**Six-axis industrial robot arm on its own pedestal**

**Who needs it and why**
- Factories that load machines and move parts of a few kilograms between stations.
- The buyer runs the robot with its own fitters and pays for every repair and lost shift.

**Goals**
- Carry 6 kg, tool included, with the centre of gravity up to 60 mm ahead of the tool face and 60 mm to the side.
- Reach 1,422 mm from the waist axis to the wrist centre.
- Serve work from 0.3 to 2.0 m above the bed, 0.8 m out from the waist axis.
- Turn at least ±150° at the waist and bend ±120° at the wrist.
- Axis speeds of at least 180°/s for waist, shoulder and elbow, 360°/s for forearm roll and wrist bend, and 500°/s at the tool.
- Repeat a position within ±0.1 mm.

**Constraints**
- Arm alone at most 150 kg, for the buyer's hoist; with pedestal at most 280 kg.
- Indoor use with dust and occasional splashes.
- If control fails at full speed, the robot itself must catch the waist, shoulder and elbow without throwing parts.

**Must fit**
- Tool face to ISO 9409-1-40-4-M6.
- A bed with T-slots at 205 mm pitch, for M20 studs.
- The existing control cabinet: 200 V, 1.5 kVA, with one 25 mm power cable and one 16 mm signal cable.
- One 6 mm air line and eight signal cores for the tool, brought out near the elbow.

**Upkeep**
- Fitters replace wrist motors and any wearing drive parts on site with hand tools.
- A battery change must not lose the robot's position.

**Volume and maker**
- 1,000 a year.
- The maker is a metalworking shop. Its mills are too short for the longest pieces, which go on a gantry that takes only light cuts. It cannot heat treat large pieces.

**Design reasoning**

## What 6 kg at full stretch asks of each joint

The worst static case is the arm straight out and level. The load then hangs 155 mm beyond the wrist centre: 95 mm to the tool face and 60 mm to the tool's centre of gravity. I estimate 19 kg for the lower arm with its reducer parts, 15 kg for the elbow, 8 kg for the forearm and 2 kg for the wrist.

- Shoulder: 84 N m from the load and 58 + 96 + 80 + 25 from the links, 343 N m in all.
- Elbow: about 100 N m.
- Roll and bend: 59 N × 166 mm plus the wrist's own weight, about 11 N m.
- Twist: 59 N × 60 mm = 3.5 N m.
- Waist: no gravity load, but about 45 kg m² to swing.

| Axis | Needed, N m | Drive rated / peak, N m | Ratio | Motor at design speed |
|---|---|---|---|---|
| Waist | acceleration | 275 / 850 | 121 | 4,440 rpm at 220°/s |
| Shoulder | 343 | 412 / 1,029 | 121 | 4,030 rpm at 200°/s |
| Elbow | 100 | 167 / 412 | 121 | 4,440 rpm at 220°/s |
| Roll | 11 | 19 / 43 | 80 | 5,470 rpm at 410°/s |
| Bend | 11 | 18 / 43 | 80 | 5,470 rpm at 410°/s |
| Twist | 3.5 | 7 / 23 | 50 | 5,080 rpm at 610°/s |

The large motors may run at 5,000 rpm and the small ones at 6,000. The waist's peak torque gives 850/45 = 19 rad/s², so it could reach full speed in 0.2 s. That would take 850 × 3.84 = 3.3 kW, but the cabinet's 1.5 kVA leaves at most 1.5 × 0.8 = 1.2 kW at the joint; the swing's 330 J then take about 0.3 s. The shoulder's torque stays inside its rating without a balancer, but the cabinet's power may still call for one.

## Links and height

The shoulder axis sits 150 mm ahead of the waist, the lower arm is 614 mm long, and the wrist centre lies 640 mm ahead of the elbow and 155 mm above it. Stretched, that is 150 + 614 + √(640² + 155²) = 1,422 mm.

The shoulder is 450 mm above the mounting face. Standing on the bed, the arm would need 1,680 mm from shoulder to wrist to reach 2.0 m high at 0.8 m out, and it has 1,272. A 620 mm pedestal brings the need down to 1,135 mm.

## Main choices

| Choice | Alternative | Why it loses |
|---|---|---|
| Lower arm on one side | Fork round the head | The shoulder motor ends 205 mm left of the middle plane, so a second leg must pass outside it |
| Wrist motors in the forearm | Motors behind the elbow | Saves only 8 N m at the elbow, but needs long concentric shafts and more bevel gears |
| Cycloidal main reducers | Planetary | 3 arcmin of play is 1.2 mm at 1,422 mm |
| Aluminium lower arm | Iron | The casting grows from about 11 to 29 kg and adds 55 N m, which leaves the shoulder 14 N m in hand |

## A one-sided arm must not twist

With the arm level, 31 kg hangs 165 mm to one side of the lower arm's middle, which is 50 N m of torsion. An open channel with 6 mm walls would twist about 26 mrad over its 300 mm middle stretch. At the end of a forearm held square to it, that is 17 mm. Closed as a box, the same stretch twists 0.1 mrad by its enclosed area. Two 60 mm hand holes for the harness soften it, and a screwed sheet covers them.

Six M14 screws hold the foot on the reducer. At 60 kN each, a bare head would press on the aluminium with 380 MPa; a 28 mm washer brings this to 140 MPa. Friction then holds about 9 kN per screw, against 3.4 kN at peak torque.

## Drives and bearings

The three main reducers carry the arm on their own bearings. Each motor sits on its axis and drives through a separate input gear.

The wrist has strain wave gears, for their low play. A crossed roller bearing, 60 × 90 × 13, carries the forearm. The static moment there is about 64 N m, or 2 × 64/0.075 = 1.7 kN on the rollers against a rating of 24.3 kN.

Bend and twist motors lie crosswise in the forearm. Each drives a toothed belt on its own side, and the twist goes on through a mitre gear pair.

## Catching a runaway

At the waist, a 16 mm pin under the head meets a buffered steel finger on the base at about 171°. The stretched arm brings ½ × 45 × 3.84² = 330 J. The 25 mm square finger bends at 25³/4 × 345/104 = 13.0 kN, so it absorbs this in about 25 mm, and less as the steel hardens. A motor that still drives at peak torque pushes with 850/0.194 = 4.4 kN, which makes it about 38 mm; whether the finger then still holds the pin has to be worked out. It is held by two screws and is renewed after such a hit.

Urethane pads are to catch shoulder and elbow, but the shoulder's are still too low. Base and head are ductile iron, because they must take these blows without cracking.

## Pieces, materials and processes

| Pieces | Material | Process and what it asks |
|---|---|---|
| Base, turning head | Ductile iron | Sand cast, milled; draft, and bosses that the risers can feed |
| Lower arm, elbow casing, forearm, wrist body, cast covers | A356, bought as T6 | Sand cast, milled; even walls and openings for cores |
| Pedestal | S235 | Sawn column, laser-cut plates, welded |
| Waist stop | S355 | Laser cut with the finger along the rolling direction |
| Input gears | 16MnCr5 | Turned, hobbed, hardened; a neck for the hob |
| Wrist shafts, tool flange | C45 | Turned |
| Wrist housings | 6061-T6 | Turned; fits that must line up are cut in one chucking where the shape allows |
| Connector and battery plates | S235, 5 mm | Laser cut, tapped |
| Sheet covers, cable guard | DC01, 2 mm | Laser cut; the guard is bent |
| Gaskets | NBR | Die cut |

A thousand a year justifies patterns for the links. The lower arm goes on the gantry, and both reducer seats are cut in one set-up.

Motors, reducers, bearings, belts, mitre gears, seals, buffers and connectors are bought.

## Cables round the joints

The waist motor's gear fills the reducer's centre, so the harness lies in a loose loop round the reducer. Sleeved outer loops pass shoulder and elbow. The wrist leads coil round the roll axis and pass through a 12 mm hole, 22 mm off centre. They form a separate harness with plugs at the elbow, so a worn wrist lead is changed alone.

## Assembly and service

1. Weld the pedestal with its faced and drilled top clamped flat.
2. Join head, waist reducer and base; bolt them down.
3. Add the waist motor, shoulder drive, lower arm and elbow.
4. Mount the forearm with the wrist leads laid in it, then the roll drive.
5. Slide the wrist into the fork and fit both cheek housings, then the belts.
6. Thread the arm's harness, connect the battery, grease, close the covers, and set the zeros with gauge pins and marks.

Each belt lies under a cover with six screws, and slotted motor mounts set its tension. The cell is changed with the cabinet switched on, because its 5 V supply then keeps the encoders' counts. Its stop must be pressed and secured first, which cuts the motors' phases and sets their brakes.

Eleven bearings of the roll and the wrist are pressed, and fitters on site have no press. They are sold already pressed, in seven dearer spare units that hand tools can change: roll hub, roll housing, wrist body, output shaft, and the twist, bend and cross shafts in their housings. Shims for the mitre gears come with them. The roll's tail bearing is pressed into its housing alone and slides on its shaft; pressed on both, it would hold the housing fast.

## Check against the brief

| Target | Verdict |
|---|---|
| 6 kg with offset tool | Met; the shoulder is closest, 343 of 412 N m, on estimated masses |
| Reach 1,422 mm | Met |
| Work from 0.3 to 2.0 m high | Met for the wrist centre, 1,135 of 1,272 mm used at the top and 1,008 at 0.3 m; at 2.0 m a tool that points straight down can be only about 69 mm long, and the buyer has to say if that is enough |
| Waist ±150°, bend ±120° | Met: ±170° and ±135° |
| Speeds | Met by motor speed, but not yet shown for the shoulder under load: 200, 410 and 610°/s at least; in lifts at full stretch 180°/s takes 343 × 3.14/0.8 = 1.35 kW at the shoulder motor's shaft, which leaves too little of 1.5 kVA for losses and the other axes. A miss is likely there, so the arm needs a balancer, or the buyer must allow a larger supply or slower lifts. Lifting at full stretch and speed takes about 1.5 kW from an 850 W motor, so duty is to be tested |
| ±0.1 mm | To be tested |
| 150 and 280 kg | Met on the mass budget: 130 and 242 kg |
| Dust and splashes | To be tested; the connector plate has no screws along its long edges, so the gasket's pressure there has to be worked out, and screws added if it is too low |
| Runaway caught | Missed at the shoulder, whose pads are too low; to be tested at waist and elbow, also for thrown parts |
| Tool face, bed, cabinet's cables, tool lines | Met; five clamps use three slots |
| Cabinet's 1.5 kVA | Not shown, as it hangs on a cap: without it, the shoulder alone could take 1.2 kW at the joint, or 1.2/0.8 = 1.5 kW at its motor's shaft, and more at the cabinet; the waist's start would take 3.3 kW at the joint. The controller must cap the axes' total power so that the cabinet never draws more than 1.5 kVA; whether the existing one can is a question to the buyer. The cap slows the waist's starts, and lifts at full stretch, probably below 180°/s; the mean draw is to be tested |
| Site repair | Met: wrist motors and belts are changed with hand tools, the twist motor once the bend motor is out, and the pressed bearings, which would need a press, as spare units with their shafts and housings; reducers and wave gears unbolt, the waist's reducer after the arm is hoisted off its pedestal |
| Battery change | Met as long as the cabinet's 5 V supply stays on |

Weak spots, all still open:

- A full-speed hit on a shoulder pad brings the head near its yield point, by estimate. Head and waist reducer must be inspected afterwards. The pads must be taller before release, to stop the arm over a longer way at the cost of some shoulder travel; an impact test has to set their height.
- The roll has no hard stop; only the controller protects its cable. A stop between elbow casing and forearm must be added before release.
- The head's stop-pin boss and shoulder flange are hard to feed in casting, so the first casting is to be sectioned.
- Welding may warp the pedestal's top; a foot that stands off is shimmed.

The model doesn't yet have the taller shoulder pads or the roll's stop.

design.py (build123d, millimetres) builds the pieces and their assembly, and ends with product, the parts list, where each made piece names the folder of its shop programs. Its other words: bodies: what moves as one, the first standing still; joins: how the copies of a body hold; joints: a tree, each at 0 in the pose drawn; couples: gears, screws, belts and cables; cables: drawn only; order: each copy with the way it comes from, and how far; show: about six seconds of the product at work; stands: false if it is held, hung or bolted down; mounted: what a wall, door or bench holds; carries: the load of its use; yearly: how many are made in a year; spec: the ratings, loads, sizes and flows of such a product; drives: what moves each axis; tools: tool points with their payload; harnesses: wires and cables with their ends, holds and runs, cut to length. Part 1 of 5:

FILE: design.py
"""Six-axis industrial arm, 6 kg at 1422 mm, on its pedestal.

Each link has a frame of its own: x forward, y to the robot's left, z up, with the lower arm upright and the forearm level.
"""
import math
from functools import cache
from typing import NamedTuple

from build123d import *


X, Y, Z = Vector(1, 0, 0), Vector(0, 1, 0), Vector(0, 0, 1)
UP, DOWN = (Align.CENTER, Align.CENTER, Align.MIN), (Align.CENTER, Align.CENTER, Align.MAX)


class Holes(NamedTuple):
    """Like holes in one face, whose normal points out of the metal."""
    face: Plane
    at: list
    d: float
    depth: float
    kind: str = "through"  # or blind, tapped, tapped through, reamed, reamed to the floor, reamed through
    head: tuple = ()  # counterbore or spot face: diameter, depth
    fine: float = 0  # pitch of a fine thread


class Seat(NamedTuple):
    """A round, flat-bottomed recess. One that fits a part has a lead-in; a spigot may stand in its middle."""
    face: Plane
    d: float
    depth: float
    lead: float = 0
    spigot: float = 0


class Slots(NamedTuple):
    """Like slots with round ends in one face, each between two centres."""
    face: Plane
    ends: list
    width: float
    depth: float


class Cycloid(NamedTuple):
    """A two-stage cycloidal reducer. Heights count from its output face toward the motor."""
    d: float
    pilot: float
    pcd: float
    screw: int
    carrier: float
    bore: float
    out_screw: int
    rows: tuple
    case: tuple
    flange: tuple
    back: float
    gears: tuple
    module: float
    teeth: tuple
    face_ring: float  # bore of the O-ring under the carrier


class Servo(NamedTuple):
    """An AC servo motor. Its flange face is z = 0 and its shaft points along z."""
    square: float
    flange: float
    pilot: tuple
    pcd: float
    screw: int
    stator: float
    brake: tuple
    encoder: tuple
    rotor: float
    shaft: tuple
    key: tuple
    large: bool = True  # with round sockets and a tapped shaft end


class Wave(NamedTuple):
    """A cup-type strain wave set. The circular spline seats on z = 0 and the cup hangs below."""
    d: float
    width: float
    pcd: float
    screws: int
    cup: float
    pitch_d: float
    boss: float
    pilot: float
    out_pcd: float
    out_screw: int
    hub: tuple
    bore: float


def on(x, y, z, normal):
    """A face through a point. Its own x lies along X, or along Y if it looks along X."""
    return Plane((x, y, z), Y if abs(normal.X) > 0.9 else X, normal)


def ring(d, count, start=0):
    return [(d / 2 * math.cos(a), d / 2 * math.sin(a)) for a in (math.radians(start + 360 * k / count) for k in range(count))]


def grid(xs, ys):
    return [(x, y) for k, y in enumerate(ys) for x in (xs[::-1] if k % 2 else xs)]


def four(x, y):
    return grid((-x, x), (-y, y))


def polar(r, degrees):
    return ring(2 * r, 1, degrees)[0]


def radial(r, degrees, axis=Plane.XY, along=0):
    """A face that touches a cylinder about a plane's normal."""
    return Plane(axis.location * Rot(0, 0, degrees) * on(r, 0, along, X).location)


def mark(face):
    """A drilled witness mark; the two on either side of a joint stand in line at its zero."""
    return Holes(face, CENTRE, 2, 0.5, "blind")


def keyseat(d, z):
    """The seat of a key on a shaft's +x side, with its middle at z."""
    return Slots(on(d / 2, 0, z, X), [((0, (KEY - KEY_L) / 2), (0, (KEY_L - KEY) / 2))], KEY - KEY_GRIP, KEY_SUNK)


def dowel_slot(face, r, degrees, dowel):
    """The radial slot for the free half of a dowel that stands at radius r."""
    return Slots(face, [[polar(r + side * DOWEL_FLOAT, degrees) for side in (-1, 1)]], dowel[0] + DOWEL_SLIP, dowel[1] / 2 + LEAD)


def grease_way(face, length, d=6, spot=()):
    """A tapped mouth for a nipple or plug, and the drilled way behind it. A headless plug comes tight where the thread ends; a headed one on the spot face."""
    mouth = Holes(face, CENTRE, d, d + 2, "tapped", spot)
    return mouth, Holes(face, CENTRE, drill_size(mouth), length, "blind")


def pitch(holes):
    return holes.fine or PITCH.get(holes.d, 0)


def drilled_depth(holes):
    """How deep the drill's full diameter goes."""
    return holes.depth + {"tapped": 3 * pitch(holes), "reamed": min(2, holes.d / 5)}.get(holes.kind, 0)


def drill_size(holes):
    return round(holes.d - {"tapped": pitch(holes) - 0.01, "reamed": 0.5 if holes.d > 13 else 0.2}.get(holes.kind.split()[0], 0), 1)


PEDESTAL_H, SHOULDER_X, SHOULDER_Z, LOWER_ARM, ROLL_Z, FOREARM, FLANGE_X = 620, 150, 450, 614, 155, 640, 95
WAIST, SHOULDER, ELBOW, ROLL, BEND = -56.5, 8.5, 28, -5, 36

# Shop standards
PITCH = {2.5: 0.45, 3: 0.5, 4: 0.7, 5: 0.8, 6: 1, 8: 1.25, 10: 1.5, 12: 1.75, 14: 2, 16: 2, 20: 2.5}
CLEAR = {3: 3.4, 4: 4.5, 5: 5.5, 6: 6.6, 8: 9, 10: 11, 12: 13.5, 14: 15.5, 16: 18}
CAP_HEAD = {3: (5.5, 2.5), 4: (7, 3), 5: (8.5, 4), 6: (10, 5), 8: (13, 6), 10: (16, 8), 12: (18, 10), 14: (21, 12), 16: (24, 14)}  # ISO 4762: head, key
BUTTON_HEAD = {4: (7.6, 2.2, 2.5), 6: (10.5, 3.3, 4)}  # ISO 7380: head, height, key
WASHER = {10: (10.5, 20, 2), 14: (15, 28, 2.5)}  # ISO 7089, 300 HV
DRAFT, STOCK, LEAD, PLAY, CAST_R = 1.2, 3, 0.5, 0.04, 4
TIGHT, SNUG = 0.006, 0.003  # on the radius of a bearing's pressed seat; the second is for steel journals up to 30
SLIP = 0.01  # under the radius of a journal that enters its bearing by hand, the middle of g6
NIP = 0.5  # a retainer stands off its housing, and a clamp off its shaft, so that they grip the rings of a roller bearing
PIN_OVERSIZE = {3: 0.005, 5: 0.008, 10: 0.01}  # ISO 8734, the middle of m6
DOWEL_GRIP, ALUMINIUM_GRIP, DOWEL_SLIP, PIN_DEPTH = 0.01, 0.02, 0.02, 38  # a pin's hole is reamed under size where it is pressed, and over size where it slips
DOWEL_FLOAT = 0.3  # beside a spigot, a dowel enters a radial slot that is so much longer each way: the spigot centres, and the dowel only clocks
BREAK = 0.5  # chamfer on cut edges that a hand meets
PILOT_FIT, SHIM = 0.005, 0.5  # play on the radius of what centres a strain wave set; shims are chosen from 0.2 to 0.9 by measuring
CENTRE = [(0, 0)]

# Small bought parts
PAD, SHOULDER_PAD, BUFFER = (30, 20, 6), (50, 25, 10), (25, 10, 6)  # diameter, height, stud
STOP_PIN, EYE = (16, 60), (54, 30, 10)
PLUG_SEAL, PLUG_SPOT = (6.7, 11, 1), (12, 1.5)  # the bonded seal under a headed M6 grease plug, and its spot face
PULLEY_SPRING = (17.8, 21.6, 0.3, 1.2)  # wave washer: bore, outside, sheet, fitted height; free it stands 2.1
SHAFT_SHIM = (13, 15.6)  # behind a small bearing's outer ring; it takes up the end play, so that a wave generator is held both ways
BASE_DOWEL, ROLL_DOWEL, FLANGE_DOWEL = (10, 30), (5, 16), (3, 6)
KEY, KEY_L, KEY_SUNK, SET_SCREW = 2, 8, 1.2, (3, 3)  # DIN 6885 A in the wrist's hubs
KEY_GRIP = 0.016  # a key seat is N9
CLIP_WALL, CLIP_W, CLIP_TAB, BUSH_L = 2.3, 12, 1.6, 24
WAIST_BUNDLE, ARM_BUNDLE, MOTOR_BUNDLE, WRIST_BUNDLE = 19, 16, 7.5, 8.5
BATTERY, CELL_CLIP_D, CELL_CLIP_WALL = (14.5, 50), 14, 1.2  # IEC ER14505, which the clip squeezes
POWER_CABLE, SIGNAL_CABLE, GLAND_H = 25, 16, 28
EARTH_RING, LOCK_WASHER = 0.8, (4.3, 8, 0.5)
EARTH_BAR, EARTH_WAYS, EARTH_PITCH = (100, 9, 6.5), 12, 6.5
FITTING_H = 20

# Bought drives
BIG_RV = Cycloid(d=190, pilot=160, pcd=175, screw=8, carrier=130, bore=40, out_screw=14, rows=(29, 45), case=(6, 54), flange=(18, 42), back=62, gears=(64, 72), module=1.5, teeth=(12, 36), face_ring=50)
SMALL_RV = Cycloid(d=145, pilot=123, pcd=135, screw=6, carrier=102, bore=32, out_screw=10, rows=(21, 33), case=(5, 45), flange=(15, 35), back=52, gears=(54, 61), module=1, teeth=(14, 42), face_ring=40)
RV_PINS, RV_SCREWS, RV_SPIGOT, GEAR_SHIFT, BACKLASH = 40, 16, 4, 0.3, 0.04  # each gear of a pair gives half of the play
KEYWAY_RELIEF = (3, 0.7)  # groove at the floor of an input gear's bore, in which broach and grinding wheel run out: width, depth beyond the keyway
CORD, GROOVE_W, GROOVE_DEPTH = 2.5, 3.4, 1.9
SERVO_850 = Servo(square=130, flange=12, pilot=(110, 5), pcd=145, screw=8, stator=100, brake=(116, 38), encoder=(80, 32), rotor=62, shaft=(19, 40), key=(6, 20))
SERVO_450 = Servo(square=90, flange=10, pilot=(80, 4), pcd=100, screw=6, stator=78, brake=(84, 32), encoder=(70, 32), rotor=44, shaft=(16, 30), key=(5, 14))
SERVO_100 = Servo(square=60, flange=6, pilot=(50, 3), pcd=70, screw=4, stator=40, brake=(56, 20), encoder=(50, 30), rotor=28, shaft=(8, 24), key=(KEY, 14), large=False)
WAVE_17 = Wave(d=60, width=6.5, pcd=54, screws=12, cup=21.4, pitch_d=43.2, boss=27.2, pilot=10, out_pcd=19, out_screw=5, hub=(18.8, 4.6), bore=8)
WAVE_14 = Wave(d=50, width=6, pcd=44, screws=8, cup=18.5, pitch_d=35.6, boss=23, pilot=11, out_pcd=17, out_screw=4, hub=(14.6, 4), bore=6)
CUP_BOSS, CUP_SPIGOT = 3, 2
ROLL_RATIO, BEND_RATIO, TWIST_RATIO = 80, 80, 50


def case_screws(rv):
    return ring(rv.pcd, RV_SCREWS, 180 / RV_SCREWS)


def carrier_screws(rv):
    return grid((-rv.rows[0], 0, rv.rows[0]), (-rv.rows[1], rv.rows[1]))


def face_groove(rv):
    """Inner and outer diameter of the groove under a carrier; its O-ring lies on the outer wall."""
    return rv.face_ring + 2 * (CORD - GROOVE_W), rv.face_ring + 2 * CORD


def washer_pockets(face, rv, depth):
    """Sinks each row of a carrier's screws with their washers."""
    return Slots(face, [((-rv.rows[0], v), (rv.rows[0], v)) for v in (-rv.rows[1], rv.rows[1])], WASHER[rv.out_screw][1] + 2, depth)


def motor_screws(servo, turned=0):
    return ring(servo.pcd, 4, 45 + turned)


def spline_screws(wave):
    return ring(wave.pcd, wave.screws, 180 / wave.screws)


def cup_screws(wave):
    return ring(wave.out_pcd, 6, 30)


# Base: z = 0 is the mounting face, and the connector box looks along -y
BASE_W, BASE_PLATE, BASE_CORNER, BASE_BOLTS, BASE_FOOT, BASE_UNDER = 360, 22, 12, 300, 56, 2
DRUM_R, DRUM_H, BASE_WALL, BASE_FLOOR = 177, 185, 6, 9
SIDE_PAD_W, SIDE_PAD_H, SIDE_PAD_R = 118, 143, 179.5
POST_R, POST_H, POST_ROOF = 77, 79, 61
CONE_Z, CONE_WALL, CONE_R = 56, 9, 164  # the floor rises as a cone to the post, and carries the arm's tilting moment in its own plane
BASE_RIB, BASE_RIBS = 8, 4  # under the cone, from the post to each foot
FOOT_PAD, FOOT_PROUD = 80, 2  # pads on the plate's sides, at each corner
BOX_W, BOX_H, BOX_Y, BOX_FRAME, BOX_WINDOW = 256, 142, -320, 12, (218, 118)
BOX_Z = 73
BATTERY_X, BATTERY_Y, BATTERY_Z, BATTERY_PAD, BATTERY_WINDOW = -130, -244, 70, 112, 82
STOP_PAD_W, STOP_PAD_Y, STOP_PAD_H, STOP_BOSS_Y = 120, BASE_W / 2, 52, 158
# The waist's stop is a soft steel finger on a wide foot. Its buffers take a bump; an overrun at full speed bends it by 22 mm at 19 kN at most, and it is renewed
STOP_FOOT, STOP_FINGER, STOP_T, STOP_ROOT_R = (124, 44), 25, 25, 15
STOP_Z, BUFFER_Z, DOG_R = 32, 173, 194
LOOP_R, LOOP_ANGLE, LOOP_TROUGH, CLIP_REACH = 130, -130, 14, 18  # the waist's cable loop, and the round of the floor that it rolls in
BASE_BOLT_HOLES = Holes(on(0, 0, BASE_PLATE, Z), four(BASE_BOLTS / 2, BASE_BOLTS / 2), CLEAR[16], BASE_PLATE, head=(34, 2))
DOWEL_HOLES = Holes(on(0, 0, BASE_UNDER, -Z), four(166, 104), 8, BASE_PLATE - BASE_UNDER)  # they also hold the casting on its fixture
POST_HOLES = Holes(on(0, 0, POST_ROOF, -Z), carrier_screws(BIG_RV), CLEAR[BIG_RV.out_screw], POST_H - POST_ROOF, head=(23, 2))
BOX_HOLES = Holes(on(0, BOX_Y, BOX_Z, -Y), grid((-118, 118), (-52, 0, 52)), 5, 8, "tapped")
BATTERY_HOLES = Holes(on(BATTERY_X, BATTERY_Y, BATTERY_Z, -X), four(48, 48), 4, 11, "tapped through")
STOP_HOLES = Holes(on(0, STOP_PAD_Y, STOP_Z, Y), grid((-40, 40), (0,)), 16, STOP_PAD_Y - STOP_BOSS_Y, "tapped through")
BASE_PINS = Holes(on(0, 0, BASE_UNDER, -Z), grid((-104, 104), (-166,)), BASE_DOWEL[0] + DOWEL_SLIP, BASE_PLATE - BASE_UNDER, "reamed through")  # for the pedestal's dowels
RIM_SCREWS = [Holes(radial(DRUM_R - 3.7, a, along=DRUM_H - 6), CENTRE, 5, BASE_WALL, "tapped through") for a in (-56, -25)]
SIDE_SCREW = Holes(radial(SIDE_PAD_R - 2.8, 16, along=SIDE_PAD_H - 7), CENTRE, 4, BASE_WALL + 3, "tapped through")
UNDER_SCREWS = Holes(on(0, BOX_Y + BOX_FRAME / 2, BASE_UNDER, -Z), grid((-116, 116), (0,)), 4, 7, "tapped")
EARTH_BAR_TAPS = Holes(on(50, -268, 24, -Y), grid((-45, 45), (0,)), 4, 8, "tapped through")  # on a rib that is left bare
BOX_DRAINS = Holes(on(0, 0, BASE_UNDER, -Z), grid((-108, 108), (200, 294)), 10, BASE_FLOOR - BASE_UNDER)  # in the box's floor, where it overhangs the pedestal
DRAIN_R, DRAIN_ANGLE, DRAIN_Z = 14, -108, 70  # old grease leaves under the waist reducer, and goes by a hose to the box's side
DRAIN_WELL = Holes(on(0, 0, POST_H + RV_SPIGOT, Z), [polar(DRAIN_R, DRAIN_ANGLE)], 8, POST_H + RV_SPIGOT - DRAIN_Z + 4, "blind")
DRAIN_WAY = grease_way(radial(POST_R + 2, DRAIN_ANGLE, along=DRAIN_Z), POST_R + 2 - DRAIN_R, 8)
DRAIN_OUTLET = Holes(on(2 - BOX_W / 2, -160, 100, -X), CENTRE, 8, 19, "tapped through")
MASTER_PIN, WAIST_MASTER, SHOULDER_MASTER, ELBOW_MASTER = 8, (159, 30), (105, 17), (88, 80)  # radius and angle of the gauge pin that sets each axis: at 0, 0 and 80 degrees
BASE_MASTER = Holes(on(0, 0, DRUM_H, Z), [polar(WAIST_MASTER[0], 90 + WAIST_MASTER[1])], MASTER_PIN, 10, "reamed")
BASE_CLIP = Holes(on(0, 0, 44, Z), [polar(LOOP_R - CLIP_REACH, LOOP_ANGLE)], 5, 10, "tapped")  # its screw is driven through the head's cable slot

# Turning head: heights from the mounting face
TUB_R, TUB_WALL, TUB_UNDER, TUB_FLOOR, TUB_TOP = 175, 6, 188, 197, 337
TAIL_X, TAIL_W, TAIL_TOP, TAIL_WINDOW = -213, 120, 277, (80, 40)
TUB_RIM = [(-230, TAIL_TOP), (-127, TAIL_TOP, 20), (-92, TUB_TOP, 15), (67, TUB_TOP, 20), (94, 300, 20), (135, 284, 25), (190, 284)]
TUB_PAD, TUB_PAD_ANGLE = (52, 22, 1.5), -133  # carries the waist's zero label: width, height, how far it stands out
HUB_R, HUB_NECK_R, HUB_ROOM_R = 97, 87, 76
HUB_Z, WAIST_MOTOR_Z, WAIST_MOTOR_TURN, WAIST_PAD_R = POST_H + BIG_RV.flange[1], 204, 170, 60
ARM_Y, SHOULDER_MOTOR_Y, SHOULDER_MOTOR_TURN = -100, 35, 135
RING_Y, RING_R, RING_BACK_R = ARM_Y + BIG_RV.flange[1], 115, 92
TOWER = [(62, TUB_UNDER - 2), (180, TUB_UNDER - 2), (252, 405), (62, 420)]
TOWER_HALF, TOWER_WALL, TOWER_BLEND = 54, 8, 8
# The tower is a closed box. Its side walls run back past the waist motor as two ribs, which stand on the hub's neck; the right one goes up to the ring
TOWER_KNEE, TOWER_NECK = 300, (12, 366)  # its left side draws in under the shoulder motor
TOWER_WINDOW, TOWER_PORT = (44, 84), (122, 256, 48)  # the core's ways through the rear and the left wall
RIB_T, RIB_ROOT, RIB_END, RIB_ANGLE = 8, 72, -42, 14
RIGHT_RIB = [(-24, 330), (-24, TUB_TOP), (-2, TUB_TOP, 20), (40, 403, 6), (80, 403), (80, 330)]
OVER_LEFT_RIB = [(-60, 208), (-36, 208, 10), (63, 289), (140, 289), (140, 360), (-60, 360)]
CABLE_SLOT = (123, 42, 138, 200)  # radius, width, from and to; the screws of both waist clips are driven through it
SLOT_LIP = (5, 9)  # width and height; what falls into the tub leaves by the tail's drains, outside the base
HUB_SEAT = Seat(on(0, 0, HUB_Z, -Z), BIG_RV.pilot, 13, 1)
HUB_HOLES = Holes(HUB_SEAT.face, case_screws(BIG_RV), 8, 14, "tapped")
WAIST_MOTOR_SEAT = Seat(on(0, 0, WAIST_MOTOR_Z, Z), SERVO_450.pilot[0], 20, LEAD)
WAIST_MOTOR_HOLES = Holes(WAIST_MOTOR_SEAT.face, motor_screws(SERVO_450, WAIST_MOTOR_TURN), 6, 12, "tapped")
RING_SEAT = Seat(on(SHOULDER_X, RING_Y, SHOULDER_Z, -Y), BIG_RV.pilot, 13, 1)
RING_HOLES = Holes(RING_SEAT.face, case_screws(BIG_RV), 8, 14, "tapped")
SHOULDER_MOTOR_SEAT = Seat(on(SHOULDER_X, SHOULDER_MOTOR_Y, SHOULDER_Z, Y), SERVO_850.pilot[0], 26, LEAD)
SHOULDER_MOTOR_HOLES = Holes(SHOULDER_MOTOR_SEAT.face, motor_screws(SERVO_850, SHOULDER_MOTOR_TURN), 8, 15, "tapped")
TAIL_HOLES = Holes(on(TAIL_X, 0, (TUB_UNDER + TAIL_TOP) / 2, -X), four(50, 33), 4, 8, "tapped")
GUARD_HOLES = Holes(on(-186, 0, TAIL_TOP, Z), grid((0,), (-36, 36)), 4, 7, "tapped through")
DOG_HOLE = Holes(on(-DOG_R, 0, TUB_UNDER, -Z), CENTRE, STOP_PIN[0] - DOWEL_GRIP, PIN_DEPTH + 1, "reamed")
DOG_BOSS = (42, 52, 49)
TAIL_DRAINS = Holes(on(-190, 0, TUB_UNDER, -Z), grid((0,), (-40, 40)), 10, TUB_FLOOR - TUB_UNDER)
TOWER_DRAIN = Holes(on(TOWER[1][0] + 5, 0, TUB_FLOOR + 4.5, X), CENTRE, 8, 2 * TOWER_WALL)
EYE_HOLES = Holes(on(0, 0, TUB_TOP, Z), [(-31, -75), (-70, 144)], 12, 24, "tapped")
HEAD_CLIP_UNDER = Holes(on(0, 0, 161, Z), [polar(LOOP_R - CLIP_REACH, LOOP_ANGLE - 90)], 5, 12, "tapped through")  # on a ledge of the hub
HEAD_CLIPS_HIGH = Holes(on(0, 0, 312, Z), [(66, -106), (-22, 98)], 5, 10, "tapped")
HEAD_CLIP_LOW = Holes(on(0, 0, 262, Z), [(-62, -94)], 5, 10, "tapped")
HEAD_EARTH = Holes(on(0, 0, 209, Z), [(-105, -105)], 4, 9, "tapped")
HEAD_EARTH_R = 6  # the earth screw's boss is slim, so that it freezes before the floor that feeds it
HEAD_MASTERS = [Holes(on(0, 0, TUB_UNDER, -Z), [polar(WAIST_MASTER[0], -WAIST_MASTER[1])], MASTER_PIN, TUB_FLOOR - TUB_UNDER, "reamed through"),
                Holes(RING_SEAT.face, [polar(SHOULDER_MASTER[0], 90 - SHOULDER_MASTER[1])], MASTER_PIN, 10, "reamed")]
# Grease goes in on a reducer's motor side, and drives the old out on its output side
WAIST_GREASE = Holes(on(0, 0, TUB_FLOOR, Z), [polar(67, 145)], 6, 12, "tapped through")
SHOULDER_GREASE = Holes(radial(RING_R, 165, on(SHOULDER_X, 0, SHOULDER_Z, Y), -6), CENTRE, 6, 9, "tapped through")
LUG_R, LUG_ANGLE, LUG_W, LUG_Z = (98, 162), 24.5, 34, 84  # the lower arm's lug, which meets the front pad at 155.5 degrees; its rear edge meets the rear pad at -91
FRONT_PAD = Holes(on(SHOULDER_X - SHOULDER_PAD[1], ARM_Y, SHOULDER_Z - 138, X), CENTRE, SHOULDER_PAD[2], 17, "tapped")
REAR_PAD = Holes(on(-40, -143, 326, Z), CENTRE, SHOULDER_PAD[2], 17, "tapped")
PAD_BOSS_R, PAD_WEB_Z = 21, 262  # the rear pad's post is tied to the tub's wall and, under the harness, to the right rib

# Lower arm: x from shoulder to elbow, y to the rear, z outward from the robot's middle plane
ARM_INNER, ARM_PARTING, ARM_OUTER, ARM_WALL, ARM_EDGE = 130, 136, 200, 6, 10
FOOT_R, FOOT_Z, CROWN_R, CROWN_Z = 92, -ARM_Y, 64, 90
PAD_X, PAD_Z, PAD_SEAT = 522, 155, (32, 1.5)
ARM_SIDE = [(-FOOT_R, 91, 88), (150, 97, 2500), (420, 87, 1500), (LOWER_ARM + CROWN_R - 2, 61, 62)]
ARM_BACK = [(-110, 151), (-25, 151, 120), (125, ARM_OUTER, 150), (528, ARM_OUTER, 180), (700, 154)]
FOOT_MOUTH = [(-120, 82), (20, 72, 200), (162, 51, 44)]
CROWN_MOUTH = [(488, 48, 44), (LOWER_ARM + 47, 52, 44)]
CROWN_FLOOR, ARM_ROOF = 114, 7
# Between its two mouths the arm is a closed box, with two hand holes under the cover. Its walls thicken where the shoulder's pads strike and where the box opens
HAND_HOLE, HAND_HOLES = 60, (250, 400)
ARM_ROOM = [(70, 100), (90, 100), (115, 81), (215, 81), (250, 100), (PAD_X - 30, 100), (PAD_X - 10, 40)]
MOUTH_WALLS = [(20, 77.5), (165, 57), (190, 57)]
ARM_FLOORS = [(40, 85, 180, 230, 6), (430, 480, 550, 568, 8)]  # where each begins, is full, falls and ends; what it adds
RELIEF, RELIEF_R = Plane((140, -85, ARM_INNER), X, Z - Y), 90  # a hollow in the inner front edge passes the tub's rim while the pad gives
ARM_COVER_TAPS = Holes(on(0, 0, ARM_OUTER, Z), grid((180, 322, 464), (-49, 49)), 4, ARM_ROOF + 2, "tapped")
FOOT_POCKETS = washer_pockets(Plane((0, 0, ARM_PARTING), Y, Z), BIG_RV, 11.5)
CROWN_POCKETS = washer_pockets(Plane((LOWER_ARM, 0, CROWN_FLOOR), Y, Z), SMALL_RV, 4)
FOOT_HOLES = Holes(FOOT_POCKETS.face.offset(-FOOT_POCKETS.depth), carrier_screws(BIG_RV), CLEAR[BIG_RV.out_screw], ARM_PARTING - FOOT_POCKETS.depth - FOOT_Z)
CROWN_HOLES = Holes(CROWN_POCKETS.face.offset(-CROWN_POCKETS.depth), carrier_screws(SMALL_RV), CLEAR[SMALL_RV.out_screw], CROWN_FLOOR - CROWN_POCKETS.depth - CROWN_Z)
FOOT_OUTLET = grease_way(FOOT_POCKETS.face, ARM_PARTING - FOOT_Z + RV_SPIGOT + 1)
CROWN_OUTLET = grease_way(CROWN_POCKETS.face, CROWN_FLOOR - CROWN_Z + RV_SPIGOT + 1)
ARM_MASTERS = [Holes(on(0, 0, LUG_Z, -Z), [polar(*SHOULDER_MASTER)], MASTER_PIN, ARM_PARTING - LUG_Z, "reamed through"),
               Holes(on(LOWER_ARM - ELBOW_MASTER[0], 0, 104, -Z), CENTRE, MASTER_PIN, ARM_PARTING - 104, "reamed through")]
ARM_CLIPS = Holes(on(0, 0, 150, Z), [(HAND_HOLES[0] - 8, CLIP_REACH), (HAND_HOLES[1] + 8, CLIP_REACH)], 5, 10, "tapped")
ARM_EARTH = Holes(ARM_CLIPS.face, [(HAND_HOLES[1] - 12, -20)], 4, 9, "tapped")
DRAIN_HOLES = Holes(on(0, 0, ARM_INNER, -Z), [(145, 0)] + grid((HAND_HOLES[0] + 14,), (-17, 17)) + grid((506,), (-22, 22)), CLEAR[6], ARM_WALL + ARM_FLOORS[1][-1])  # they also hold the casting on its fixture

# Elbow casing: the origin lies on the elbow axis
CASING_REAR, CASING_FRONT, CASING_UNDER, CASING_TOP, CASING_HALF, CASING_WALL = -90, 128, 72, 226, 68, 6
CASING_LEFT, CASING_STEP_X = 59.5, -4  # the motor compartment is narrower than the cable coil's
SHELF_Y, SHELF_UNDER, SHELF_BRACE_X = -125, 112, 10
ELBOW_RING_R, ELBOW_RING_Y, ELBOW_MOTOR_Y, ELBOW_MOTOR_TURN = 79, SMALL_RV.flange[1] - CROWN_Z, 22, 0
GUSSET, GUSSET_T = [(40, 80), (40, -70), (114, -6, 30), (123, 80)], 48
NOSE_R, NOSE_X, NOSE_WALL_X, NOSE_KEEL = 56, 195, 174, 26
BULKHEAD_X, BULKHEAD_T = 6, 12
REAR_WINDOW = [(48, 103, 12), (48, 204, 12), (-106, 204, 12), (-106, 130, 12), (-52, 130, 6), (-52, 103, 12)]
SIDE_WINDOW = (72, 149, 76, 112)  # x, z, length, height
TIE_BAR = (58, 57, 10)  # x, y, width
ELBOW_SEAT = Seat(on(0, ELBOW_RING_Y, 0, -Y), SMALL_RV.pilot, 11, 1)
ELBOW_HOLES = Holes(ELBOW_SEAT.face, case_screws(SMALL_RV), 6, 12, "tapped")
ELBOW_MOTOR_SEAT = Seat(on(0, ELBOW_MOTOR_Y, 0, Y), SERVO_450.pilot[0], 20, LEAD)
ELBOW_FACE, ELBOW_MOTOR_FACE, ELBOW_RELIEF = Seat(ELBOW_SEAT.face, SMALL_RV.d + 4, 0), Seat(ELBOW_MOTOR_SEAT.face, 138, 0), 15
ELBOW_MOTOR_HOLES = Holes(ELBOW_MOTOR_SEAT.face, motor_screws(SERVO_450), 6, 12, "tapped")
ELBOW_GREASE = Holes(ELBOW_MOTOR_SEAT.face, [polar(60, 180)], 6, 20, "tapped through")
CASING_MASTER = Holes(on(0, -GUSSET_T, 0, -Y), [polar(ELBOW_MASTER[0], ELBOW_MASTER[1] - 90)], MASTER_PIN, 8, "reamed")
CASING_EARTH = Holes(on(92, CASING_WALL - CASING_HALF, 103, Y), CENTRE, 4, 9, "tapped")
ROLL_BEARING = (60, 90, 13)
NOSE_SEAT = Seat(on(NOSE_X, 0, ROLL_Z, X), ROLL_BEARING[1], ROLL_BEARING[2] - 2, LEAD)
NOSE_BORE = Seat(NOSE_SEAT.face, 81, NOSE_X - NOSE_WALL_X + 1)
NOSE_HOLES = Holes(NOSE_SEAT.face, ring(101, 12, 15), 4, 10, "tapped")
BULKHEAD_FACE = Seat(on(BULKHEAD_X - STOCK, 0, ROLL_Z, -X), 95, STOCK)
BULKHEAD_SEAT = Seat(on(BULKHEAD_X, 0, ROLL_Z, -X), 68, BULKHEAD_T + 1, LEAD)
BULKHEAD_HOLES = Holes(BULKHEAD_SEAT.face, ring(82, 4, 15), 4, BULKHEAD_T, "tapped through")
REAR_HOLES = Holes(on(CASING_REAR, 0, ROLL_Z, -X), [(53, -48), (53, 60), (-59, 60), (-114, 30), (-114, -48)], 4, 8, "tapped")
SIDE_HOLES = Holes(on(SIDE_WINDOW[0], CASING_HALF + 2, SIDE_WINDOW[1], Y), four(28, 62), 4, 8, "tapped through")
ELBOW_PIN_HOLE = Holes(on(92, -137, 99, -Y), CENTRE, STOP_PIN[0] - ALUMINIUM_GRIP, PIN_DEPTH + 1, "reamed")
CABLE_INLET = Holes(on(36, -CASING_HALF, 94.5, -Y), CENTRE, 28, CASING_WALL)
AIR_OUTLET = Holes(on(CASING_FRONT - 1, -86, 148, X), CENTRE, 16, CASING_WALL + 1, "tapped through", (30, 1.5), 1.5)
USER_OUTLET = Holes(on(-56, -70, CASING_TOP - 1, Z), CENTRE, 16, CASING_WALL + 1, "tapped through", (24, 1), 1.5)  # just inside the rear window
ROLL_GREASE = grease_way(on(NOSE_X - 5, 0, ROLL_Z + NOSE_R, Z), NOSE_R - ROLL_BEARING[1] / 2 + 1)
# The roll gear's grease goes in at the top, and along the housing's flange to the motor side; it leaves through bearing and teeth by the vent on the left
ROLL_PORT_X, ROLL_FEED_R, ROLL_FEED_D = 13, 40, 4
ROLL_PORTS = [grease_way(on(ROLL_PORT_X, 0, CASING_TOP, Z), CASING_TOP - ROLL_Z - ROLL_FEED_R + ROLL_FEED_D / 2), grease_way(on(ROLL_PORT_X, CASING_HALF, ROLL_Z, Y), CASING_HALF - 32)]
ROLL_FEED = Holes(BULKHEAD_SEAT.face, [(0, -ROLL_FEED_R)], ROLL_FEED_D, ROLL_PORT_X - BULKHEAD_X, "blind")

# Forearm: the origin is the wrist centre
FORE_REAR, FORE_BOX_X, FORE_R, FORE_HALF, FORE_CORNER, FORE_WALL = -432, -316, 47, 55, 30, 5
NECK = [(0, FORE_REAR - STOCK), (45, FORE_REAR - STOCK), (45, FORE_REAR + 4, 8), (39, -392, 40), (38, -326, 12), (45, FORE_BOX_X + 4, 15), (46, FORE_BOX_X + 26), (0, FORE_BOX_X + 26)]
NECK_ROOM = [(0, FORE_REAR - STOCK), (13, FORE_REAR - STOCK), (13, FORE_REAR + 16, 3), (35, FORE_REAR + 16, 4), (33, -392, 40), (33, -300), (0, -300)]
FORK_X, FORK_HALF, FORK_R, FORE_SIDE = -104, 39, 25, 10
BELT_PITCH, BELT_W, PULLEY_TEETH, BEND_BELT, TWIST_BELT = 4.5, 6, 20, 124, 86
BEND_MOTOR_X, TWIST_MOTOR_X = (-(teeth - PULLEY_TEETH) * BELT_PITCH / 2 for teeth in (BEND_BELT, TWIST_BELT))
MOTOR_WINDOW, MOUNT_SCREWS, CHEEK_FLOOR, CHEEK_PCD = (68, 64), four(40, 20), 47, 74
COVER_SCREWS = grid((-284, -215, -60), (-38.5, 38.5))
HUB_SCREWS, HUB_CABLE = ring(46, 6), [(0, 22)]
FORE_SEAT = Seat(on(FORE_REAR, 0, 0, -X), 70, 3, LEAD)
FORE_HOLES = Holes(FORE_SEAT.face.offset(-FORE_SEAT.depth), HUB_SCREWS, 5, 13, "tapped through")
FORE_CABLE = Holes(FORE_HOLES.face, HUB_CABLE, 12, 13)
CHEEK_POCKETS = [Seat(on(0, side * FORE_HALF, 0, Y * side), 83, FORE_HALF - CHEEK_FLOOR) for side in (1, -1)]
CHEEK_SEATS = [Seat(on(0, side * CHEEK_FLOOR, 0, Y * side), 66, CHEEK_FLOOR - FORK_HALF + 1, LEAD) for side in (1, -1)]
CHEEK_HOLES = [Holes(seat.face, ring(CHEEK_PCD, 4, 45), 4, CHEEK_FLOOR - FORK_HALF, "tapped through") for seat in CHEEK_SEATS]
COVER_TAPS = [Holes(pocket.face, COVER_SCREWS, 5, 9, "tapped") for pocket in CHEEK_POCKETS]
MOUNT_TAPS = [Holes(on(x, side * FORE_HALF, 0, Y * side), MOUNT_SCREWS, 4, 9, "tapped") for x, side in ((BEND_MOTOR_X, 1), (TWIST_MOTOR_X, -1))]
FORE_EARTH = Holes(CHEEK_POCKETS[1].face, [(-292, 8)], 4, 9, "tapped")
FORE_MARKS = [mark(on(FORE_REAR + 2, NECK[1][0], 0, Y)), mark(on(0, FORK_HALF + 3, FORE_R, Z))]

# Cast covers: z = 0 is the joint face
COVER_H, COVER_WALL, COVER_EDGE, COVER_BOSS, COVER_STOCK = 29, 3.5, 18, 8, 2
COVER_HOLES = Holes(on(0, 0, COVER_H, Z), COVER_SCREWS, CLEAR[5], COVER_H, head=(10, COVER_H - 5))
LID = [(59, -55, 8), (59, 67, 8), (-65, 67, 8), (-65, 38, 6), (-120, 38, 8), (-120, -55, 8)]
LID_T, LID_WALL, HUMP_H, HUMP, HUMP_AT = 5, 4, 22, (104, 84), (-6, 2)
LID_HOLES = Holes(on(0, 0, LID_T, Z), REAR_HOLES.at, CLEAR[4], LID_T)

# Wrist body: the origin is the wrist centre, x points to the flange
WRIST_R, WRIST_HALF, WRIST_NOSE, WRIST_FACE = 44, 37, (70, 76), 45
BEND_BEARING, IDLE_BEARING, CROSS_BEARING, SMALL_BEARING, PULLEY_BEARING = (60, 78, 10), (55, 72, 9), (15, 28, 7), (8, 16, 4), (8, 22, 7)
BEND_CUP_Y, CARTRIDGE_X = 21, 30
WRIST_LEFT, WRIST_RIGHT, WRIST_FRONT = on(0, WRIST_HALF, 0, Y), on(0, -WRIST_HALF, 0, -Y), on(WRIST_FACE, 0, 0, X)
WRIST_LEFT_SEATS = [Seat(WRIST_LEFT, BEND_BEARING[1] - 2 * TIGHT, BEND_BEARING[2], LEAD), Seat(WRIST_LEFT, 72, BEND_BEARING[2] + 1), Seat(WRIST_LEFT, 46, WRIST_HALF - BEND_CUP_Y - CUP_SPIGOT),
                    Seat(WRIST_LEFT, 46, WRIST_HALF - BEND_CUP_Y, spigot=WAVE_17.pilot - 2 * PILOT_FIT)]
WRIST_RIGHT_SEATS = [Seat(WRIST_RIGHT, IDLE_BEARING[1] - 2 * TIGHT, IDLE_BEARING[2], LEAD), Seat(WRIST_RIGHT, 66, IDLE_BEARING[2] + 1), Seat(WRIST_RIGHT, 30, WRIST_HALF - 4)]
WRIST_FRONT_SEATS = [Seat(WRIST_FRONT, WAVE_14.d, 7, LEAD), Seat(WRIST_FRONT, 47, WRIST_FACE - CARTRIDGE_X), Seat(on(CARTRIDGE_X, 0, 0, X), 28, CARTRIDGE_X - 4, LEAD)]
WRIST_CUP_HOLES = Holes(on(0, BEND_CUP_Y, 0, Y), cup_screws(WAVE_17), WAVE_17.out_screw, 8.5, "tapped")
CARTRIDGE_TAPS = Holes(on(CARTRIDGE_X, 0, 0, X), ring(40, 4, 45), 3, 7, "tapped")
WRIST_FRONT_HOLES = Holes(WRIST_FRONT, four(27, 31), 4, 9, "tapped")
# Grease ways: below, the vents of the bend gear and the mitre gears; above, the inlets of the mitre gears and the twist gear
WRIST_PORTS = [grease_way(face, length, spot=PLUG_SPOT) for face, length in (
    (on(0, BEND_CUP_Y, -WRIST_R, -Z), 23), (on(0, -14, -WRIST_R, -Z), 30), (on(0, -14, WRIST_R, Z), 30), (on(35, 0, WRIST_NOSE[1] / 2, Z), 16))]
WRIST_MARK = mark(on(0, WRIST_HALF - 2, WRIST_R - 0.7, Z))

# Pedestal and its strap clamps
FOOT_PLATE, COLUMN, TOP_PLATE = (500, 20), (250, 8, 16), (360, 20)  # width, thickness or wall, corner radius
FOOT_VENT = 160  # vents the column
TOP_STRIP, TOP_SEAT = 64, 19  # two strips are faced for the base's feet
TOP_BREAK = TOP_PLATE[1] - TOP_SEAT + BREAK  # the upper edge is still broken where the strips are faced
COLUMN_L = PEDESTAL_H - FOOT_PLATE[1] - TOP_SEAT
TOP_TAPS = Holes(on(0, 0, TOP_SEAT, Z), BASE_BOLT_HOLES.at, 16, TOP_SEAT, "tapped through")
TOP_PINS = Holes(TOP_TAPS.face, [(x, -y) for x, y in BASE_PINS.at], BASE_DOWEL[0] - DOWEL_GRIP, 13, "reamed to the floor")
TOP_VENTS = Holes(on(0, 0, TOP_PLATE[1], Z), four(90, 70), CLEAR[6], TOP_PLATE[1])  # they also hold the plate on its fixture
STRAP_W, STRAP_T, STRAP_HEEL, STRAP_TOE, STRAP_SLOT, STRAP_BEVEL = 76, 25, 55, 180, 23, (36, 14)
PACKING, PACKING_X = (42, 94, 10), -43  # under the heel alone, so that the stud presses the toes onto the foot plate
STUD_L, BED_Z = 105, 5  # the studs go on into T-nuts of the bed, which is no part of the robot
SLOT_PITCH, STUD_Y = 205, 282
CLAMPS = [(-SLOT_PITCH, -STUD_Y), (0, -STUD_Y - 30), (SLOT_PITCH, -STUD_Y), (SLOT_PITCH, STUD_Y - 8), (-SLOT_PITCH, STUD_Y - 8)]

# Sheet pieces
SHEET, PANEL_T = 2, 5
PANEL_SIZE, PANEL_CORNER = (BOX_W - 4, BOX_H - 6), 6
GASKET_T, GASKET_GAP = 1, 0.8  # as cut, and as squeezed
CONNECTOR_GASKET, BATTERY_GASKET = (PANEL_SIZE, BOX_WINDOW, BOX_HOLES), ((BATTERY_PAD, BATTERY_PAD), (BATTERY_WINDOW, BATTERY_WINDOW), BATTERY_HOLES)
SOCKET, SOCKET_H, SOCKET_CUT, SOCKET_SCREWS, HOOD_H = (120, 43), 26, (112, 35), four(65, 16), 50  # size 24B heavy-duty connectors
HOOD_TAP = Holes(on(0, 0, HOOD_H, Z), CENTRE, 32, 10, "tapped", fine=1.5)
SOCKETS_AT, LATCH_X = [(-30, 41), (-30, -21)], 48
SOCKET_TAPS = Holes(on(0, 0, PANEL_T, Z), [(x + u, y + v) for x, y in SOCKETS_AT for u, v in SOCKET_SCREWS], 4, PANEL_T, "tapped through")
PANEL_PORTS = Holes(SOCKET_TAPS.face, [(79, y) for _, y in SOCKETS_AT], 16, PANEL_T, "tapped through", fine=1.5)
EARTH_TAP = Holes(on(0, 0, 0, -Z), [(96, 44)], 4, PANEL_T, "tapped through")
BOARD, BOARD_AT, BOARD_SCREWS, SPACER_H = (70, 40, 1.6), (0, 15), four(30, 15), 6
BOARD_TAPS = Holes(on(*BOARD_AT, 0, -Z), BOARD_SCREWS, 3, PANEL_T, "tapped through")

BATTERY_CLIP = Holes(on(0, 0, 0, -Z), [(0, 10)], 4, PANEL_T, "tapped through")
GUARD_W, GUARD_FOOT, GUARD_RISE, GUARD_TOP, GUARD_ANGLE, GUARD_X = 104, 46, 92, 56, 78, -202
GUARD_WING = [(8, 0), (88, 0), (88, 34), (20, 50)]  # up the slope, and out from the bend
ARM_COVER = (140, 158, 492, 508, 60, 56)  # tips and hollows of its ends along the arm, half widths
MOUNT, MOUNT_T, MOUNT_SLOT = (98, 58), 4, 5
MOUNT_MOTOR_TAPS = Holes(on(0, 0, MOUNT_T, Z), motor_screws(SERVO_100), 4, MOUNT_T, "tapped through")
SIDE_GROMMET, SIDE_GROMMET_D = (-24, 36), 24  # the elbow motor's plugs pass it
STOP_FOOT_HOLES = Holes(on(0, 0, STOP_T, Z), STOP_HOLES.at, STOP_HOLES.d + 1, STOP_T)
BUFFER_TAP = Holes(on(STOP_FINGER / 2, STOP_Z - BUFFER_Z, STOP_T / 2, X), CENTRE, BUFFER[2], STOP_FINGER, "tapped through")


# Turned pieces, as corners (radius, place along the axis, chamfer)
def input_gear(servo, rv, distance):
    """Blank of a reducer's input gear, from the motor's flange face; the neck lets the hob run out."""
    (d, length), teeth = servo.shaft, rv.teeth[0]
    tip, neck = rv.module * (teeth / 2 + 1 + GEAR_SHIFT), math.floor(rv.module * (teeth - 2.5 + 2 * GEAR_SHIFT)) / 2
    start, end, hub = distance - rv.gears[1] - 1, distance - rv.gears[0] + 1, d / 2 + 6.5
    _, reach, key_end = keyway(servo)
    relief = reach + KEYWAY_RELIEF[1]
    return [(d / 2, 6, LEAD), (hub, 6, LEAD), (hub, length + 5, 3), (neck, length + 5), (neck, start), (tip, start), (tip, end, LEAD), (CLEAR[5] / 2, end), (CLEAR[5] / 2, length),
            (relief, length), (relief, key_end), (d / 2, key_end)]


WAIST_DRIVE, SHOULDER_DRIVE, ELBOW_DRIVE = (SERVO_450, BIG_RV, WAIST_MOTOR_Z - POST_H), (SERVO_850, BIG_RV, SHOULDER_MOTOR_Y - ARM_Y), (SERVO_450, SMALL_RV, ELBOW_MOTOR_Y + CROWN_Z)
# The small bearings are pressed to a shoulder of their shafts and slide in their seats, where a shim takes up the end play of the bend and twist shafts and a wave washer preloads the cross shaft; hubs slide on
FIT, SMALL_SEAT, PULLEY_SEAT, JOURNAL, HUB_JOURNAL = PLAY / 2, SMALL_BEARING[1] / 2, PULLEY_BEARING[1] / 2, SMALL_BEARING[0] / 2 + 0.002, SMALL_BEARING[0] / 2 - PILOT_FIT
COLLAR_R, WEB_R = 5, 6.25  # between two small bearings: the shaft, and the housing's bore
STOP_PIN_R = STOP_PIN[0] / 2 + 0.01  # ground; the pin is left as tough as its bar, 30 HRC, so that it bends before it breaks

# Roll unit, along the forearm from the elbow axis
ROLL_MOTOR_X, ROLL_FLANGE_X, ROLL_SPLINE_X, TAIL_BEARING_X, HUB_X, HUB_FLOOR_X = -14, -4, 10, 33, NOSE_X - NOSE_SEAT.depth, 187
ROLL_CUP_X, HUB_RECESS_X, HUB_END_X = ROLL_SPLINE_X + WAVE_17.cup, 201, FOREARM + FORE_REAR + FORE_SEAT.depth
TAIL_BEARING, ROLL_SEAL, ROLL_SEAL_X, CLAMP_PLATE = (30, 42, 7), (70, 85, 8), 199, (31, 70, 10)
ROLL_SHAFT_R, ROLL_SHAFT_PCD = 14, 19
ROLL_SHAFT_RING = ring(ROLL_SHAFT_PCD, 6)
ROLL_MOTOR_FLANGE = [(25, ROLL_MOTOR_X, LEAD), (46, ROLL_MOTOR_X, LEAD), (46, ROLL_FLANGE_X, LEAD), (30 - PILOT_FIT, ROLL_FLANGE_X), (30 - PILOT_FIT, -2, LEAD), (25, -2)]
ROLL_MOTOR_TAPS = Holes(on(0, 0, ROLL_MOTOR_X, -Z), motor_screws(SERVO_100), 4, 10, "tapped through")
ROLL_FLANGE_HOLES = Holes(ROLL_MOTOR_TAPS.face, BULKHEAD_HOLES.at, CLEAR[4], 10)
ROLL_HOUSING = [(30, ROLL_FLANGE_X, LEAD), (46, ROLL_FLANGE_X, LEAD), (46, BULKHEAD_X, LEAD), (34 - FIT, BULKHEAD_X), (34 - FIT, 22, 1), (27, 22), (27, 42, 1), (19.5, 42), (19.5, 40), (21 - TIGHT, 40),
                (21 - TIGHT, TAIL_BEARING_X, LEAD), (23, TAIL_BEARING_X), (23, ROLL_SPLINE_X), (30, ROLL_SPLINE_X)]
ROLL_HOUSING_HOLES = Holes(on(0, 0, ROLL_FLANGE_X, -Z), BULKHEAD_HOLES.at, CLEAR[4], 10)
ROLL_SPLINE_TAPS = Holes(on(0, 0, ROLL_SPLINE_X, -Z), spline_screws(WAVE_17), 3, 6.5, "tapped")
ROLL_HOUSING_FEED = Holes(ROLL_HOUSING_HOLES.face, ROLL_FEED.at, ROLL_FEED_D, ROLL_HOUSING_HOLES.depth)
ROLL_CHANNEL = Slots(ROLL_HOUSING_HOLES.face, [(ROLL_FEED.at[0], (0, 2 - WAVE_17.d / 2))], ROLL_FEED_D + 1, 5)
ROLL_HOUSING_VENT = Holes(radial(34, 0, along=ROLL_PORT_X), CENTRE, 3, 11)
ROLL_SHAFT = [(0, ROLL_CUP_X - CUP_SPIGOT), (5 - PILOT_FIT, ROLL_CUP_X - CUP_SPIGOT, 0.3), (5 - PILOT_FIT, ROLL_CUP_X), (15 - PILOT_FIT, ROLL_CUP_X, LEAD), (15 - PILOT_FIT, 47),  # the tail bearing slides on, and leaves with its housing
              (ROLL_SHAFT_R - PILOT_FIT, 53), (ROLL_SHAFT_R - PILOT_FIT, HUB_FLOOR_X, LEAD), (0, HUB_FLOOR_X)]
ROLL_CUP_TAPS = Holes(on(0, 0, ROLL_CUP_X, -Z), cup_screws(WAVE_17), WAVE_17.out_screw, 8.5, "tapped")
ROLL_SHAFT_TAPS = Holes(on(0, 0, HUB_FLOOR_X, Z), ROLL_SHAFT_RING[1:], 5, 14, "tapped")
ROLL_SHAFT_PIN = Holes(ROLL_SHAFT_TAPS.face, ROLL_SHAFT_RING[:1], ROLL_DOWEL[0] - DOWEL_GRIP, ROLL_DOWEL[1] / 2, "reamed")
ROLL_HUB = [(0, HUB_FLOOR_X), (ROLL_SHAFT_R, HUB_FLOOR_X), (ROLL_SHAFT_R, HUB_X + NIP, LEAD), (30 + TIGHT, HUB_X + NIP, LEAD), (30 + TIGHT, 197), (35 - FIT, 197, LEAD), (35 - FIT, HUB_END_X, LEAD),
            (14.5, HUB_END_X, LEAD), (14.5, HUB_RECESS_X), (0, HUB_RECESS_X)]
HUB_SHAFT_HOLES = Holes(on(0, 0, HUB_RECESS_X, Z), ROLL_SHAFT_TAPS.at, CLEAR[5], HUB_RECESS_X - HUB_FLOOR_X)
HUB_SLOT = dowel_slot(on(0, 0, HUB_FLOOR_X, -Z), ROLL_SHAFT_PCD / 2, 0, ROLL_DOWEL)
HUB_FORE_HOLES = Holes(on(0, 0, HUB_END_X, Z), HUB_SCREWS, CLEAR[5], HUB_END_X - HUB_X)
HUB_CABLE_HOLE = Holes(HUB_FORE_HOLES.face, [(x, -y) for x, y in HUB_CABLE], 12, HUB_END_X - HUB_X)
CLAMP_PLATE_HOLES = Holes(on(0, 0, CLAMP_PLATE[2], Z), HUB_SCREWS, CLEAR[5], CLAMP_PLATE[2])  # the forearm's screws are tightened through the plate
ROLL_RETAINER = [(45, NOSE_X + NIP, LEAD), (NOSE_R, NOSE_X + NIP, LEAD), (NOSE_R, 207, 1), (42.5, 207, LEAD), (42.5, ROLL_SEAL_X), (39, ROLL_SEAL_X), (39, 197), (45, 197)]
ROLL_RETAINER_HOLES = Holes(on(0, 0, 207, Z), NOSE_HOLES.at, CLEAR[4], 12, head=(8, 4.5))
ROLL_MARK = mark(on(NECK[1][0] + 2, 0, 207, Z))

# Bend unit and cross shaft, outward from the wrist centre
BEND_SPLINE_Y, CHEEK_FLANGE_Y, OUTER_BEARING_Y, SHAFT_END_Y = BEND_CUP_Y + WAVE_17.cup, 54, 56.5, 79
BEND_GENERATOR_Y, PULLEY_Y = BEND_SPLINE_Y + WAVE_17.width, OUTER_BEARING_Y + PULLEY_BEARING[2]
INNER_BEARING_Y = BEND_GENERATOR_Y + SHIM
BEND_SHIM_Y, CROSS_SPRING_Y = INNER_BEARING_Y + SMALL_BEARING[2], OUTER_BEARING_Y - PULLEY_SPRING[3]
PULLEY_HUB, PULLEY_FACE, PULLEY_FLANGE, PULLEY_SCREW = (18, 15.5), 7.5, (33, 1), 12.8
MITRE_MODULE, MITRE_TEETH, MITRE_FACE, MITRE_TOE, MITRE_BACK, MITRE_HUB, MITRE_SCREW = 1.5, 16, 5, 9.4, 20, 16, 16.8
BEND_HOUSING = [(23, 27), (30 - SLIP, 27, LEAD), (30 - SLIP, WRIST_HALF), (33 - FIT, WRIST_HALF, LEAD), (33 - FIT, CHEEK_FLOOR), (41, CHEEK_FLOOR, LEAD), (41, CHEEK_FLANGE_Y, LEAD), (30, CHEEK_FLANGE_Y, LEAD),
                (30, BEND_SPLINE_Y), (23, BEND_SPLINE_Y)]
CHEEK_FLANGE_HOLES = Holes(on(0, 0, CHEEK_FLANGE_Y, Z), CHEEK_HOLES[0].at, CLEAR[4], CHEEK_FLANGE_Y - CHEEK_FLOOR)
JACKING_TAPS = Holes(CHEEK_FLANGE_HOLES.face, ring(CHEEK_PCD, 2), 4, CHEEK_FLANGE_HOLES.depth, "tapped through")  # two of a flange's own screws lift it out of its pocket
BEND_SPLINE_TAPS = Holes(on(0, 0, BEND_SPLINE_Y, Z), ROLL_SPLINE_TAPS.at, 3, 6.5, "tapped")
BEND_COVER = [(SMALL_SEAT, 49.7, 0.3), (13, 49.7, LEAD), (13, 52.4), (30 - PILOT_FIT, 52.4, 0.3), (30 - PILOT_FIT, CHEEK_FLANGE_Y), (41, CHEEK_FLANGE_Y, 0.3), (41, 57, 0.3), (15, 57),
              (15, PULLEY_Y, LEAD), (PULLEY_SEAT, PULLEY_Y, 0.3), (PULLEY_SEAT, OUTER_BEARING_Y), (9.5, OUTER_BEARING_Y), (9.5, OUTER_BEARING_Y - LEAD), (WEB_R, OUTER_BEARING_Y - LEAD),
              (WEB_R, BEND_SHIM_Y + SHIM), (SMALL_SEAT, BEND_SHIM_Y + SHIM)]
BEND_COVER_HOLES = Holes(on(0, 0, 57, Z), CHEEK_HOLES[0].at, CLEAR[4], 3)
BEND_GREASE = Holes(BEND_COVER_HOLES.face, [(22, 0)], 6, 4.6, "tapped through")
PULLEY_END = [(COLLAR_R, OUTER_BEARING_Y), (JOURNAL, OUTER_BEARING_Y), (JOURNAL, PULLEY_Y), (HUB_JOURNAL, PULLEY_Y + SHIM), (HUB_JOURNAL, SHAFT_END_Y, LEAD), (0, SHAFT_END_Y)]
BEND_SHAFT = [(0, 38), (HUB_JOURNAL, 38, LEAD), (HUB_JOURNAL, BEND_GENERATOR_Y), (JOURNAL, INNER_BEARING_Y), (JOURNAL, BEND_SHIM_Y), (COLLAR_R, BEND_SHIM_Y), *PULLEY_END]
PULLEY_KEYSEAT, MITRE_KEYSEAT = keyseat(8, 74.3), keyseat(8, 15)
BEND_KEYSEATS, CROSS_KEYSEATS = [keyseat(8, 42.7), PULLEY_KEYSEAT], [MITRE_KEYSEAT, PULLEY_KEYSEAT]
CROSS_HOUSING = [(14, 28, LEAD), (27.5 - SLIP, 28, LEAD), (27.5 - SLIP, WRIST_HALF + SHIM), (30, WRIST_HALF + SHIM), (30, 38.5), (33 - FIT, 38.5, LEAD), (33 - FIT, CHEEK_FLOOR), (41, CHEEK_FLOOR, LEAD),
                 (41, CHEEK_FLANGE_Y, LEAD), (15, CHEEK_FLANGE_Y), (15, PULLEY_Y, LEAD), (PULLEY_SEAT, PULLEY_Y, 0.3), (PULLEY_SEAT, CROSS_SPRING_Y), (8.5, CROSS_SPRING_Y), (8.5, 37), (12, 37), (12, 35), (14, 35)]
CROSS_SHAFT = [(0, 10), (HUB_JOURNAL, 10, LEAD), (HUB_JOURNAL, MITRE_BACK), (8.5, MITRE_BACK, LEAD), (8.5, 28), (7.5 + SNUG, 28), (7.5 + SNUG, 35.5, LEAD), (COLLAR_R, 35.5), *PULLEY_END]

# Twist unit, from the wrist centre to the flange
TWIST_SPLINE_X, TWIST_BEARING_X, TWIST_BEARING, TWIST_SEAL, TWIST_SEAL_X = 48, 69, (30, 55, 10), (35, 42, 4), 79.5
TWIST_CUP_X, TWIST_FLANGE, OUTPUT_X = TWIST_SPLINE_X + WAVE_14.cup, (72, 76, 9), TWIST_BEARING_X + TWIST_BEARING[2]
TWIST_NOSE_X, TWIST_SHIM_X, TWIST_COLLAR_X = 77.5, CARTRIDGE_X - SHIM, MITRE_BACK + SMALL_BEARING[2]
CARTRIDGE = [(SMALL_SEAT, MITRE_BACK, 0.3), (14 - PILOT_FIT, MITRE_BACK, LEAD), (14 - PILOT_FIT, CARTRIDGE_X), (23, CARTRIDGE_X, 0.3), (23, 34, 0.2), (SMALL_SEAT, 34, 0.3),
             (SMALL_SEAT, TWIST_SHIM_X), (WEB_R, TWIST_SHIM_X), (WEB_R, TWIST_COLLAR_X), (SMALL_SEAT, TWIST_COLLAR_X)]
CARTRIDGE_HOLES = Holes(on(0, 0, 34, Z), CARTRIDGE_TAPS.at, CLEAR[3], 4)
TWIST_SHAFT = [(0, 10), (HUB_JOURNAL, 10, LEAD), (HUB_JOURNAL, MITRE_BACK - SHIM), (JOURNAL, MITRE_BACK), (JOURNAL, TWIST_COLLAR_X), (COLLAR_R, TWIST_COLLAR_X), (COLLAR_R, CARTRIDGE_X),
               (JOURNAL, CARTRIDGE_X), (JOURNAL, 38), (3 - PILOT_FIT, 38), (3 - PILOT_FIT, 47.5, LEAD), (0, 47.5)]
TWIST_KEYSEATS = [MITRE_KEYSEAT, keyseat(6, 42.6)]
TWIST_HOUSING = [(25, WRIST_FACE, LEAD), (47, WRIST_FACE, LEAD), (47, 54, LEAD), (35, 54), (35, TWIST_NOSE_X, LEAD), (27.5, TWIST_NOSE_X, LEAD), (27.5, TWIST_BEARING_X), (24, TWIST_BEARING_X), (24, 66), (19, 66),
                 (19, TWIST_SPLINE_X), (25, TWIST_SPLINE_X)]
TWIST_HOUSING_HOLES = Holes(on(0, 0, WRIST_FACE, -Z), WRIST_FRONT_HOLES.at, CLEAR[4], TWIST_FLANGE[2])
TWIST_SPLINE_TAPS = Holes(on(0, 0, TWIST_SPLINE_X, -Z), spline_screws(WAVE_14), 3, 7, "tapped")
TWIST_RETAINER_TAPS = Holes(on(0, 0, TWIST_NOSE_X, Z), ring(62.5, 6), 3, 7.5, "tapped")
TWIST_VENT = grease_way(radial(35, 0, along=61), 17)
TWIST_RETAINER = [(27.5, TWIST_NOSE_X + NIP, 0.3), (35, TWIST_NOSE_X + NIP, 0.3), (35, 81.5, 0.3), (27.5, 81.5), (27.5, 83.5, LEAD), (21, 83.5, 0.3), (21, 79.5), (23, 79.5), (23, OUTPUT_X), (27.5, OUTPUT_X)]
TWIST_RETAINER_HOLES = Holes(on(0, 0, 81.5, Z), TWIST_RETAINER_TAPS.at, CLEAR[3], 3.5)
